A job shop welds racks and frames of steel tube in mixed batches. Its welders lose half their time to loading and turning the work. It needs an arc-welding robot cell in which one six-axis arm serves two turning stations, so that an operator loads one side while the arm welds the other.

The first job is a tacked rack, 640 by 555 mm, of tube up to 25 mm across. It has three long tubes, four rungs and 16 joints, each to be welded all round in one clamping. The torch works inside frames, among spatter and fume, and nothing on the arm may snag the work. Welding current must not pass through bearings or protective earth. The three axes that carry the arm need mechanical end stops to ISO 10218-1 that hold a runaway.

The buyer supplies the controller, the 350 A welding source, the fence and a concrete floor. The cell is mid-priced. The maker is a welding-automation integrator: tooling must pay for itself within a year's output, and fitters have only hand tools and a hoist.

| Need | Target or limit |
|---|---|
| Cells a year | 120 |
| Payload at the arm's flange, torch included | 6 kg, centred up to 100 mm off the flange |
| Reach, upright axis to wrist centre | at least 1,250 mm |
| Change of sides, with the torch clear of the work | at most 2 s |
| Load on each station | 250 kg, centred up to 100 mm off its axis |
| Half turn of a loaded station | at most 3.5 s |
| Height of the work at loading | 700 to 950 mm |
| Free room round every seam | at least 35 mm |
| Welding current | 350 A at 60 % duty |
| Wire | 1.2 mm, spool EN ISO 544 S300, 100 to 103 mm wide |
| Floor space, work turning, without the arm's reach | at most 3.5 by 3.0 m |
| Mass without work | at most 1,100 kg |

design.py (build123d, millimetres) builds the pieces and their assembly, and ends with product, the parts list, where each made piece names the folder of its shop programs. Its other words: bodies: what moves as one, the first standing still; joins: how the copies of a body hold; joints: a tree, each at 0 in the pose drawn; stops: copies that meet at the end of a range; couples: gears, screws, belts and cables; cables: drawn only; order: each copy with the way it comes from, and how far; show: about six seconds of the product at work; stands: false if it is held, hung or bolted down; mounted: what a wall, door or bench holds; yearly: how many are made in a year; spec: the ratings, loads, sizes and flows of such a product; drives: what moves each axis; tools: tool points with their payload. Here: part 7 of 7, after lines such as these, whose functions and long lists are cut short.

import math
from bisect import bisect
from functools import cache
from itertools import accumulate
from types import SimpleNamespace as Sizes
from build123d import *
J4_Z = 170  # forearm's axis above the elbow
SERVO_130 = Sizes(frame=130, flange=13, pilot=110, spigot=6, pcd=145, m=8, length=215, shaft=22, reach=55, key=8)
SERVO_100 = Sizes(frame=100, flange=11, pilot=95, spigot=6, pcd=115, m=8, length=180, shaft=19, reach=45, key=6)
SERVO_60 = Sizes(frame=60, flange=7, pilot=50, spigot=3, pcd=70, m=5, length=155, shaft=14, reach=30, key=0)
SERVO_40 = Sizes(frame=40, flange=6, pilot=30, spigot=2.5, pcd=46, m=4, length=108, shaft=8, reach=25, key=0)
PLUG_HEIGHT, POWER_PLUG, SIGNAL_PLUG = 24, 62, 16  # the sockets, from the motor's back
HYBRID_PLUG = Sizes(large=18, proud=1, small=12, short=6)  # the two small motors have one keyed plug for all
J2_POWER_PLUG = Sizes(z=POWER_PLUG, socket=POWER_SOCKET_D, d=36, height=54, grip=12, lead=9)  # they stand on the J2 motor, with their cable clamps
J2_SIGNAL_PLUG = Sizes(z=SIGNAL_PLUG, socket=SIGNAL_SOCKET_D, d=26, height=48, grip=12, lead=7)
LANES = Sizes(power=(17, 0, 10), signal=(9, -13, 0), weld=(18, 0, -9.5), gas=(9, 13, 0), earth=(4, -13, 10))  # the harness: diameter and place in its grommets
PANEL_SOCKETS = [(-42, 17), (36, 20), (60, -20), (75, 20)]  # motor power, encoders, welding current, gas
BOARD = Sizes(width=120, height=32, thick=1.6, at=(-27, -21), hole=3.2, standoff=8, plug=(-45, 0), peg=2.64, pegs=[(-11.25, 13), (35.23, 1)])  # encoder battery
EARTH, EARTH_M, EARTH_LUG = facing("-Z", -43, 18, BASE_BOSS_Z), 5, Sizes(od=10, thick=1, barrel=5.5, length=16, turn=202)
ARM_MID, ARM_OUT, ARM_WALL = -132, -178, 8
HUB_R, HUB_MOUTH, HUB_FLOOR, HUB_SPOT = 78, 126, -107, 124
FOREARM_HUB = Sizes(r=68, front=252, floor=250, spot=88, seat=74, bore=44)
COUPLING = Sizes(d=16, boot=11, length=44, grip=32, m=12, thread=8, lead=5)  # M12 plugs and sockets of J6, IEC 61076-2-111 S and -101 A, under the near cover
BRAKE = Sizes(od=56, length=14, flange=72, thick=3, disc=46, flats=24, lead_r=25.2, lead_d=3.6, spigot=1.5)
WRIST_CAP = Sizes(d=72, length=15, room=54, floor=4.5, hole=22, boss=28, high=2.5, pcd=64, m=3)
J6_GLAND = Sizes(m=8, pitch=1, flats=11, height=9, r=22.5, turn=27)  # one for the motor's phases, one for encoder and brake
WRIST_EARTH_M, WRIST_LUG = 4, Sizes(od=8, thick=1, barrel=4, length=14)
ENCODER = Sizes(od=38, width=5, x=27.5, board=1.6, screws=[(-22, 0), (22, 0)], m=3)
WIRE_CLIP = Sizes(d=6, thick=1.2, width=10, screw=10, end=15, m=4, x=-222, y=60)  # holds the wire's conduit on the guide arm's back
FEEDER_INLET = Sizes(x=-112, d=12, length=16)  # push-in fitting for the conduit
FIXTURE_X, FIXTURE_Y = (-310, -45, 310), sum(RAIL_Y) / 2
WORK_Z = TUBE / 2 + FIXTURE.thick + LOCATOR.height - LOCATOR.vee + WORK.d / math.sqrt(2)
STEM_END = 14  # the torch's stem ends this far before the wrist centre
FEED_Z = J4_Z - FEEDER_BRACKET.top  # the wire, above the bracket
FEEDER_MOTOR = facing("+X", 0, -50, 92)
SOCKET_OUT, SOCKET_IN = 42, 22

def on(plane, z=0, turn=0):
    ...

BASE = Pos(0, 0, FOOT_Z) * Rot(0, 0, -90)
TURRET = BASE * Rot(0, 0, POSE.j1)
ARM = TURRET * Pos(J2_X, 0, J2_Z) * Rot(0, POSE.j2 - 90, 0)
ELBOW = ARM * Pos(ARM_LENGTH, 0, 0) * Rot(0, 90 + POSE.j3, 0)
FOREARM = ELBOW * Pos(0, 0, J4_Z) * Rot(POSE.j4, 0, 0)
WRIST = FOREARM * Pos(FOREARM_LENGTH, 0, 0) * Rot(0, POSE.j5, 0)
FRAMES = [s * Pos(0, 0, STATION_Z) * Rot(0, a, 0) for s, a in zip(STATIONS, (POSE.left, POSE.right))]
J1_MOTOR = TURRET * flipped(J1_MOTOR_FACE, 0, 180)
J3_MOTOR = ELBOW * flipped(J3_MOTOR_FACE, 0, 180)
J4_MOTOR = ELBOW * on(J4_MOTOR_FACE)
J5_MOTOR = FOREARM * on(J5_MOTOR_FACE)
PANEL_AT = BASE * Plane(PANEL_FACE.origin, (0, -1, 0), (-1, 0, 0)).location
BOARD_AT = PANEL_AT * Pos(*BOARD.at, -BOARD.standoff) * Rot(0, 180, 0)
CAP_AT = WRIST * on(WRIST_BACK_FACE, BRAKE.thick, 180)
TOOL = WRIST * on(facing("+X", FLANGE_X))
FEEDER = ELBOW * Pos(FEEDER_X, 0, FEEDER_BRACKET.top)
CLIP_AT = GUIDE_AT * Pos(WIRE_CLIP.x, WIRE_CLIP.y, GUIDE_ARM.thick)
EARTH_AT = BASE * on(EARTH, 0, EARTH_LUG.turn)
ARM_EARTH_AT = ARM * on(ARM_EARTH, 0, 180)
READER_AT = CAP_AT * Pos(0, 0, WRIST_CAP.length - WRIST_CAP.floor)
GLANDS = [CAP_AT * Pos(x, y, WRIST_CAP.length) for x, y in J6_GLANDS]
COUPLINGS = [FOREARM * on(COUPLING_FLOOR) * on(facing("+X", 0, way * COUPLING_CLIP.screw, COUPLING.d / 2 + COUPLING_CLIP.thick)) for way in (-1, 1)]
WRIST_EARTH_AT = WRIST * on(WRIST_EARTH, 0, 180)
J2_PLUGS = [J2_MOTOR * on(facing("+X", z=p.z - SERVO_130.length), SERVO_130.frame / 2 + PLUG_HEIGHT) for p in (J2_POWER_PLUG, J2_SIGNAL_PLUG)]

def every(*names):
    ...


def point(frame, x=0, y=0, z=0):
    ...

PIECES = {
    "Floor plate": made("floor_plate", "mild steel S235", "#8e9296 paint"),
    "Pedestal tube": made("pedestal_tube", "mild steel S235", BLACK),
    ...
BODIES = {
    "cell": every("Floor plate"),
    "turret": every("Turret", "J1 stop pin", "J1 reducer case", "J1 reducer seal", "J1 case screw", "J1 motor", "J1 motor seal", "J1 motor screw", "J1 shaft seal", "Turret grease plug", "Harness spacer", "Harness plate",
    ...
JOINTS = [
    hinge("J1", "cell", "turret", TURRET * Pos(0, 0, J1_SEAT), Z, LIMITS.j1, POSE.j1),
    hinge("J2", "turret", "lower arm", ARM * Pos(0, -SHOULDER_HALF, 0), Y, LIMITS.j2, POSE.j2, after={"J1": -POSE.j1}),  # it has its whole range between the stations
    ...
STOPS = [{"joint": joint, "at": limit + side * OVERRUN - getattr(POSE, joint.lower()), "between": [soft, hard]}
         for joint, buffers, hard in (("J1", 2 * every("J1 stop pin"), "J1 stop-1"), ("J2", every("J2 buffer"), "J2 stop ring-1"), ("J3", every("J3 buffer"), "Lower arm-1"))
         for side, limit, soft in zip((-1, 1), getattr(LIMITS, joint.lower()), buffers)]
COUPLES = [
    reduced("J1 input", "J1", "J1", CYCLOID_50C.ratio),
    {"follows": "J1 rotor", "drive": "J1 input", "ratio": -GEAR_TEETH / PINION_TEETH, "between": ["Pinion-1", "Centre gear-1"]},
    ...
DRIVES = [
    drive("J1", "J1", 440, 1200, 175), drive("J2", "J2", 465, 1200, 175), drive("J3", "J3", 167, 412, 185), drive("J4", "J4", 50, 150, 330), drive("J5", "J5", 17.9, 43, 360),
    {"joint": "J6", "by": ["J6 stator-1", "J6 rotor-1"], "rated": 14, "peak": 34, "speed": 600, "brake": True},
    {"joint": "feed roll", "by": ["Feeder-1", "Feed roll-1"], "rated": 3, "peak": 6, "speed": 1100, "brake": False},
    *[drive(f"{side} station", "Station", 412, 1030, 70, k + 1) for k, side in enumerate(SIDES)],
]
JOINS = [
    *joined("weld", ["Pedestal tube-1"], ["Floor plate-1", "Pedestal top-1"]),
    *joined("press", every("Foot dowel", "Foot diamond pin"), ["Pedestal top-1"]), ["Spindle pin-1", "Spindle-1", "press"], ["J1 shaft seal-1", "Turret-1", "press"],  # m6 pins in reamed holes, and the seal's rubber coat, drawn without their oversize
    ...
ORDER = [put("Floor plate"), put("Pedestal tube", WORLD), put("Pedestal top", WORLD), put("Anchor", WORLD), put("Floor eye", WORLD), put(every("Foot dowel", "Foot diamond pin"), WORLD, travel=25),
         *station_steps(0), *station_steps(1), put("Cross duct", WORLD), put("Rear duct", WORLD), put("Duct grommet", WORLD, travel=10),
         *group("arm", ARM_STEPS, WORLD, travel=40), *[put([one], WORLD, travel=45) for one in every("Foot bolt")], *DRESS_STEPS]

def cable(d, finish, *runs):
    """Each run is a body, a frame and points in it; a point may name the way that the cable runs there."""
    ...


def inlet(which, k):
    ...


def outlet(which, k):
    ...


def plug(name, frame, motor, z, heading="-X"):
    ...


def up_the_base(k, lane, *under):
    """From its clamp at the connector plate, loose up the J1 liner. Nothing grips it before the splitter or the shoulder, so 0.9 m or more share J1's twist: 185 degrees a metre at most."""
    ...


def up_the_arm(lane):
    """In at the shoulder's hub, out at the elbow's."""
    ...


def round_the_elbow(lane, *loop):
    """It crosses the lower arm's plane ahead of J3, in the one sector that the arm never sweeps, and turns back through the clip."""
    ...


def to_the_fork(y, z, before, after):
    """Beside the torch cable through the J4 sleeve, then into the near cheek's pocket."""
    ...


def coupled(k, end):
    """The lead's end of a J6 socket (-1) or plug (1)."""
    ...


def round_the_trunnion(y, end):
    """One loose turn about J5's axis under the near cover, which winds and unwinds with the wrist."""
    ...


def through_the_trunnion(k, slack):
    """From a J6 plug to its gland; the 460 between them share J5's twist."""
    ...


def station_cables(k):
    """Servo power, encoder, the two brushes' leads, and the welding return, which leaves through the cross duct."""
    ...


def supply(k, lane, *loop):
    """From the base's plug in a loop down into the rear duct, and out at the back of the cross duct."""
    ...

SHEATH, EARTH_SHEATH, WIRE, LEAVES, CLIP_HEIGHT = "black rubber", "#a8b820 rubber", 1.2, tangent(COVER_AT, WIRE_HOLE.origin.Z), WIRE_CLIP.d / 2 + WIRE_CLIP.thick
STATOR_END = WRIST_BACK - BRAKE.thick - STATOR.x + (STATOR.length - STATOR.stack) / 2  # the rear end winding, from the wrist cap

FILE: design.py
# The controller and the welding source stand behind the cell, each with its own breaker and fuses; their lines end at the base's connector plate, and at each bed's and each tail's socket.
# Servo power, 3 x 200 V from one driver an axis, rated and peak: J1 and J2 8.5 and 25 A, each station 5.7 and 17 A, on cores of 1.5 mm2; J3 4.2 and 10 A, J4 2.8 and 6 A, on 0.75 mm2; J5 1.1 and 2.7 A, J6 1.2 and 2.4 A, on 0.34 mm2.
# Each driver trips on overload. The power connector has 40 A contacts for J1 and J2, and 10 A ones for 12 more phases, 12 brake cores and 4 for the feeder. The arm's cables are torsion cables for 360 degrees a metre.
# Protective earth: to the lugs under the base and in the lower arm, and in each motor's power lead to its case, which is screwed to the bare seat of its link or station. J6 has no case: its earth core, 1.5 mm2, ends on a lug on the wrist.
# Brakes, 24 V, 0.3 to 0.9 A each, from the drivers' brake outputs, in the power cables. The controller's stop button opens the drivers' contactor, and the brakes fall in.
# Encoders, 5 V, 0.15 A each, one serial pair to each driver, in the signal cables; the battery board gives them 3.6 V while the controller is off. J4 and J5 have hybrid leads: six cores and three screened pairs.
# J6 has two leads, each with its own coupling and gland: phases and earth on a 630 V one; encoder, battery and brake on a 30 V one. The phases touch no board.
# The torch's collision switch, 24 V, runs in the torch cable to the feeder, and on in the signal cables to a safety input.
# Feeder motor and gas valve, 24 V, 3.5 A, and the feeder's encoder, from the welding source, in the power and signal cables.
# Welding current, 350 A at 60 %, 95 mm2: source, base, feeder, torch cable, swivel, arc, workpiece, frame, tail shaft, two brushes with a lead of 50 mm2 each, return socket, source. Its faces on the frame are masked from the paint.
CABLES = [
    supply(0, LANES.power, (-91, 468, 632), (-209, 461, 473), (-103, 424, 271), (-32, 357, 137)),
    supply(1, LANES.signal, (-120, 413, 619), (-224, 431, 470), (-115, 400, 288), (-18, 335, 139)),
    supply(2, LANES.weld, (-142, 403, 572), (-247, 414, 473), (-117, 389, 317), (3, 350, 143)),
    supply(3, LANES.gas, (-160, 363, 590), (-264, 380, 470), (-141, 361, 329), (22, 341, 143)),
    cable(LANES.power[0], SHEATH, *up_the_base(0, LANES.power, (-150, 40, 56), (-70, 21, 11), (-16, 11, 26)), ("turret", TURRET, (-10, -38, 339), (-75, -133, 323), (-169, -153, 270)), inlet(0, 0)),  # power trunk
    cable(LANES.signal[0], SHEATH, *up_the_base(1, LANES.signal, (-148, -26, 60), (-52, -2, 29)), ("turret", TURRET, (-18, -45, 310), (-73, -141, 308), (-160, -132, 257)), inlet(0, 1)),  # signal trunk
    cable(LANES.power[0], SHEATH, outlet(0, 0), ("turret", TURRET, (-200, -67, 376), (-205, -164, 390), (-110, -235, 400), (65, -266, 376), (148, -255, 394)), *up_the_arm(LANES.power),
          *round_the_elbow(LANES.power, (41, -280, 13), (160, -240, 45), (175, -124, 76)), ("elbow", ELBOW, (9, -39, 92), (-66, -47, 71)), inlet(1, 0)),
    cable(LANES.signal[0], SHEATH, outlet(0, 1), ("turret", TURRET, (-214, -83, 369), (-94, -195, 361), (70, -239, 363), (155, -240, 386)), *up_the_arm(LANES.signal),
          *round_the_elbow(LANES.signal, (49, -297, 47), (175, -248, 60), (177, -119, 91)), ("elbow", ELBOW, (-23, -43, 111), (-73, -55, 80)), inlet(1, 1)),
    cable(LANES.weld[0], SHEATH, *up_the_base(2, LANES.weld, (-149, -52, 37), (-66, -27, 9), (-23, -13, 29)), ("turret", TURRET, (8, -53, 301), (60, -233, 301), (159, -266, 369)), *up_the_arm(LANES.weld),
          *round_the_elbow(LANES.weld, (81, -274, 71), (146, -251, 103), (173, -120, 108)), ("elbow", ELBOW, (31, -73, 121), (-71, -70, 108)), ("elbow", FEEDER, (88, -14, 36, "+Y"))),  # welding current
    cable(LANES.gas[0], SHEATH, *up_the_base(3, LANES.gas, (-146, -68, 57), (-37, -45, 21)), ("turret", TURRET, (21, -41, 307), (56, -208, 317), (179, -283, 400)), *up_the_arm(LANES.gas),
          *round_the_elbow(LANES.gas, (57, -262, 24), (133, -223, 62), (152, -123, 91)), ("elbow", ELBOW, (28, -85, 129), (-68, -59, 129)), ("elbow", FEEDER, (88, -14, 70, "+Y"))),  # shielding gas
    cable(LANES.earth[0], EARTH_SHEATH, outlet(0, 6), ("turret", TURRET, (-222, 10, 320), (-220, -100, 340), (-80, -184, 355), (78, -229, 382)),
          ("lower arm", ARM, (LANES.earth[1], ARM_OUT - 10, LANES.earth[2], "+Y"), (LANES.earth[1], HUB_FLOOR - 24, LANES.earth[2], "+Y")), ("lower arm", ARM_EARTH_AT, (EARTH_LUG.length, 0, EARTH_LUG.barrel / 2, "-X"))),  # the lower arm's earth
    cable(9, SHEATH, outlet(0, 4), ("turret", TURRET, (-223, 39, 322), (-222, 14, 362)), plug("turret", J1_MOTOR, SERVO_130, POWER_PLUG)),
    cable(7, SHEATH, outlet(0, 5), ("turret", TURRET, (-238, 30, 384)), plug("turret", J1_MOTOR, SERVO_130, SIGNAL_PLUG)),
    cable(9, SHEATH, outlet(0, 2), ("turret", TURRET, (-185, 40, 346), (-175, 49, 438), (-21, 59, 503), (110, 76, 560), (172, 150, 598)), ("turret", J2_PLUGS[0], (0, 0, J2_POWER_PLUG.height, "-Z"))),
    cable(7, SHEATH, outlet(0, 3), ("turret", TURRET, (-184, 56, 340), (-178, 66, 448), (-22, 71, 517), (104, 68, 572), (158, 190, 594)), ("turret", J2_PLUGS[1], (0, 0, J2_SIGNAL_PLUG.height, "-Z"))),
    cable(8, SHEATH, outlet(1, 1), ("elbow", ELBOW, (-181, 7, -45), (-136, 130, -13)), plug("elbow", J3_MOTOR, SERVO_100, POWER_PLUG)),
    cable(7, SHEATH, outlet(1, 2), ("elbow", ELBOW, (-198, 9, -47), (-141, 171, -13)), plug("elbow", J3_MOTOR, SERVO_100, SIGNAL_PLUG)),
    cable(10, SHEATH, outlet(1, 0), ("elbow", ELBOW, (-143, -29, -47), (-118, 34, -57), (-100, 74, 54), (17, 97, 84), (162, 104, 72)), ("elbow", J4_MOTOR, (0, SERVO_60.frame / 2 + HYBRID_PLUG.proud, SIGNAL_PLUG - SERVO_60.length, "-Y"))),
    cable(8, SHEATH, outlet(1, 5), ("elbow", ELBOW, (-192, -20, -39), (-217, 23, -7), (-299, -60, 71), (-297, -53, 140)), ("elbow", FEEDER * on(FEEDER_MOTOR), (0, 0, -72, "+Z"))),
    cable(4, SHEATH, ("elbow", FEEDER, (35, -55, 42, "-Z"), (56, -48, 20), (80, -14, 18, "+Y"))),  # on from the feeder's motor to its gas valve and the torch's switch
    cable(8, SHEATH, outlet(1, 3), *to_the_fork(10.4, -3.4, [(-150, -20, -50), (-110, 51, -12), (-56, 62, 96), (-59, 39, 148), (-45, 17, 163)], [(297, 16, 16), (316, 40, 24), (336, 78, 40), (358, 79, 58)]), ("forearm", J5_MOTOR, (0, 0, -SERVO_40.length - HYBRID_PLUG.short, "+Z"))),
    cable(COUPLING.lead, SHEATH, outlet(1, 4), *to_the_fork(10.2, 6.8, [(-160, -26, -62), (-104, 45, -30), (-43, 61, 85), (-60, 41, 161), (-50, 18, 176)], [(289, 15, 21), (320, 46, 34), (345, 75, 39), (397, 70, 65)]), coupled(0, -1)),  # J6 motor and earth
    cable(COUPLING.lead, SHEATH, outlet(1, 6), *to_the_fork(5.8, 10.8, [(-173, -24, -70), (-113, 60, -37), (-36, 66, 83), (-68, 44, 168), (-52, 16, 182)], [(303, 10, 17), (326, 46, 30), (344, 77, 31), (392, 72, 37)]), coupled(1, -1)),  # J6 encoder and brake
    through_the_trunnion(0, round_the_trunnion(82.5, (-20, 15))),
    through_the_trunnion(1, round_the_trunnion(77, (-15, 4))),

    cable(2.5, EARTH_SHEATH, ("forearm", COUPLINGS[0], (0, -4, COUPLING.length, "+Z")), ("forearm", FOREARM, *round_the_trunnion(72.5, (-12, 6))), ("wrist", WRIST, (-7, 62, 0, "-Y"), (-8, 30, 0, "-Y"), (-21, 17, 0, "-X")),
          ("wrist", WRIST_EARTH_AT, (WRIST_LUG.length, 0, WRIST_LUG.barrel / 2, "-X"))),  # the wrist's earth, from the power plug's earth pin
    cable(3, SHEATH, ("wrist", GLANDS[0], (0, 0, -WRIST_CAP.floor, "-Z")), ("wrist", CAP_AT * Rot(0, 0, -J6_GLAND.turn), (-BRAKE.lead_r, 0, -2, "-Z"), (-BRAKE.lead_r, 0, STATOR_END, "-Z"))),  # the phases go straight on to the J6 stator
    cable(3, SHEATH, ("wrist", READER_AT, (0, -23, -ENCODER.board, "-Z")), ("wrist", CAP_AT, (0, -23, 0, "-Z"))),  # from the board to the brake
    cable(17, "#b8222c rubber", ("elbow", FEEDER, (134, 0, FEED_Z, "+X")), ("elbow", ELBOW, (-20, -1.5, J4_Z + 1.2, "+X"), (FOREARM_HUB.floor, -1.5, J4_Z + 1.2, "+X")),
          ("forearm", FOREARM, (295, -5, -10), (350, -19, -29), (405, -35, -17), (450, -38, 28), (490, -21, 61), (550, 4, 66), (610, 3, 32)),
          ("swivel", WRIST, (STEM_END, 0, 0, "+X"))),  # torch cable: 480 from the sleeve to the stem, in an S between the cheeks; at J5's limits, bent to R51, it needs 466
    cable(WIRE, "copper", *LEAVES),  # welding wire: off the coil, inside the cover,
    cable(WIRE_CLIP.d, "clear", LEAVES[1], ("turret", CLIP_AT, (0, 0, CLIP_HEIGHT, "+Y")), ("turret", TURRET, (-419, 208, 799), (-492, 145, 1153)), ("elbow", ELBOW, (-733, 66, 309)), ("elbow", FEEDER, (FEEDER_INLET.x, 0, FEED_Z, "+X"))),  # and on in a clear insulating conduit, whose length the arm's moves don't change
    cable(3, "#b8222c rubber", ("cell", BOARD_AT, (*BOARD.plug, BOARD.thick + 6, "+Z")), ("cell", PANEL_AT, (21, -16, -41), (32, 4, -44), (PANEL_SOCKETS[1][0], PANEL_SOCKETS[1][1] - 8, -SOCKET_IN, "+Z"))),  # encoder battery
    cable(LANES.earth[0], EARTH_SHEATH, ("cell", EARTH_AT, (EARTH_LUG.length, 0, EARTH_LUG.barrel / 2, "+X")), ("cell", BASE, (-102, 52, 56), (-164, 74, 70)), ("cell", PANEL_AT, (PANEL_SOCKETS[0][0] - 36, PANEL_SOCKETS[0][1], -SOCKET_IN, "+Z"))),  # the base's earth
    *station_cables(0), *station_cables(1),
]

SHOW = [
    {"move": {"J2": -22, "J3": 10, "J5": 15}, "seconds": 0.7},
    {"move": {"J1": 166, "J4": 40, "J6": 120, "swivel": -120}, "seconds": 1.4},
    {"move": {"J1": 155, "J2": -30, "J3": 59, "J4": 13, "J5": -1, "J6": 0, "swivel": 0, "left station": -80}, "seconds": 1.2},
    {"move": {"J1": 156, "J2": -20, "J3": 51, "J4": 19, "J5": -23, "left station": -200, "feed roll": 1440, "spool": 190}, "seconds": 2, "steady": True},
    {"move": {"J2": -24, "J3": 30}, "seconds": 0.7},
]

product = {
    "name": "Arc-welding cell", "yearly": 120, "pieces": PIECES, "bodies": BODIES, "joins": JOINS, "joints": JOINTS, "stops": STOPS, "couples": COUPLES, "drives": DRIVES, "cables": CABLES, "order": ORDER, "show": SHOW,
    "tools": [{"on": "Tool flange-1", "at": point(TOOL), "payload_kg": 6}, *[{"on": f"Drive disc-{k + 1}", "at": point(frame, 0, FIXTURE_Y, WORK_Z), "payload_kg": 250} for k, frame in enumerate(FRAMES)]],
    "stands": False, "mounted": every("Floor plate", "Anchor", "Foot tab", "Bed anchor", "Cross duct", "Rear duct"),  # floor plate and tabs are anchored; the ducts stand on the floor by their weight
    "spec": {"grams": 960000},  # an estimate: the arm 150 kg, its wire and feeder 25, the pedestal 85, each station 350
}
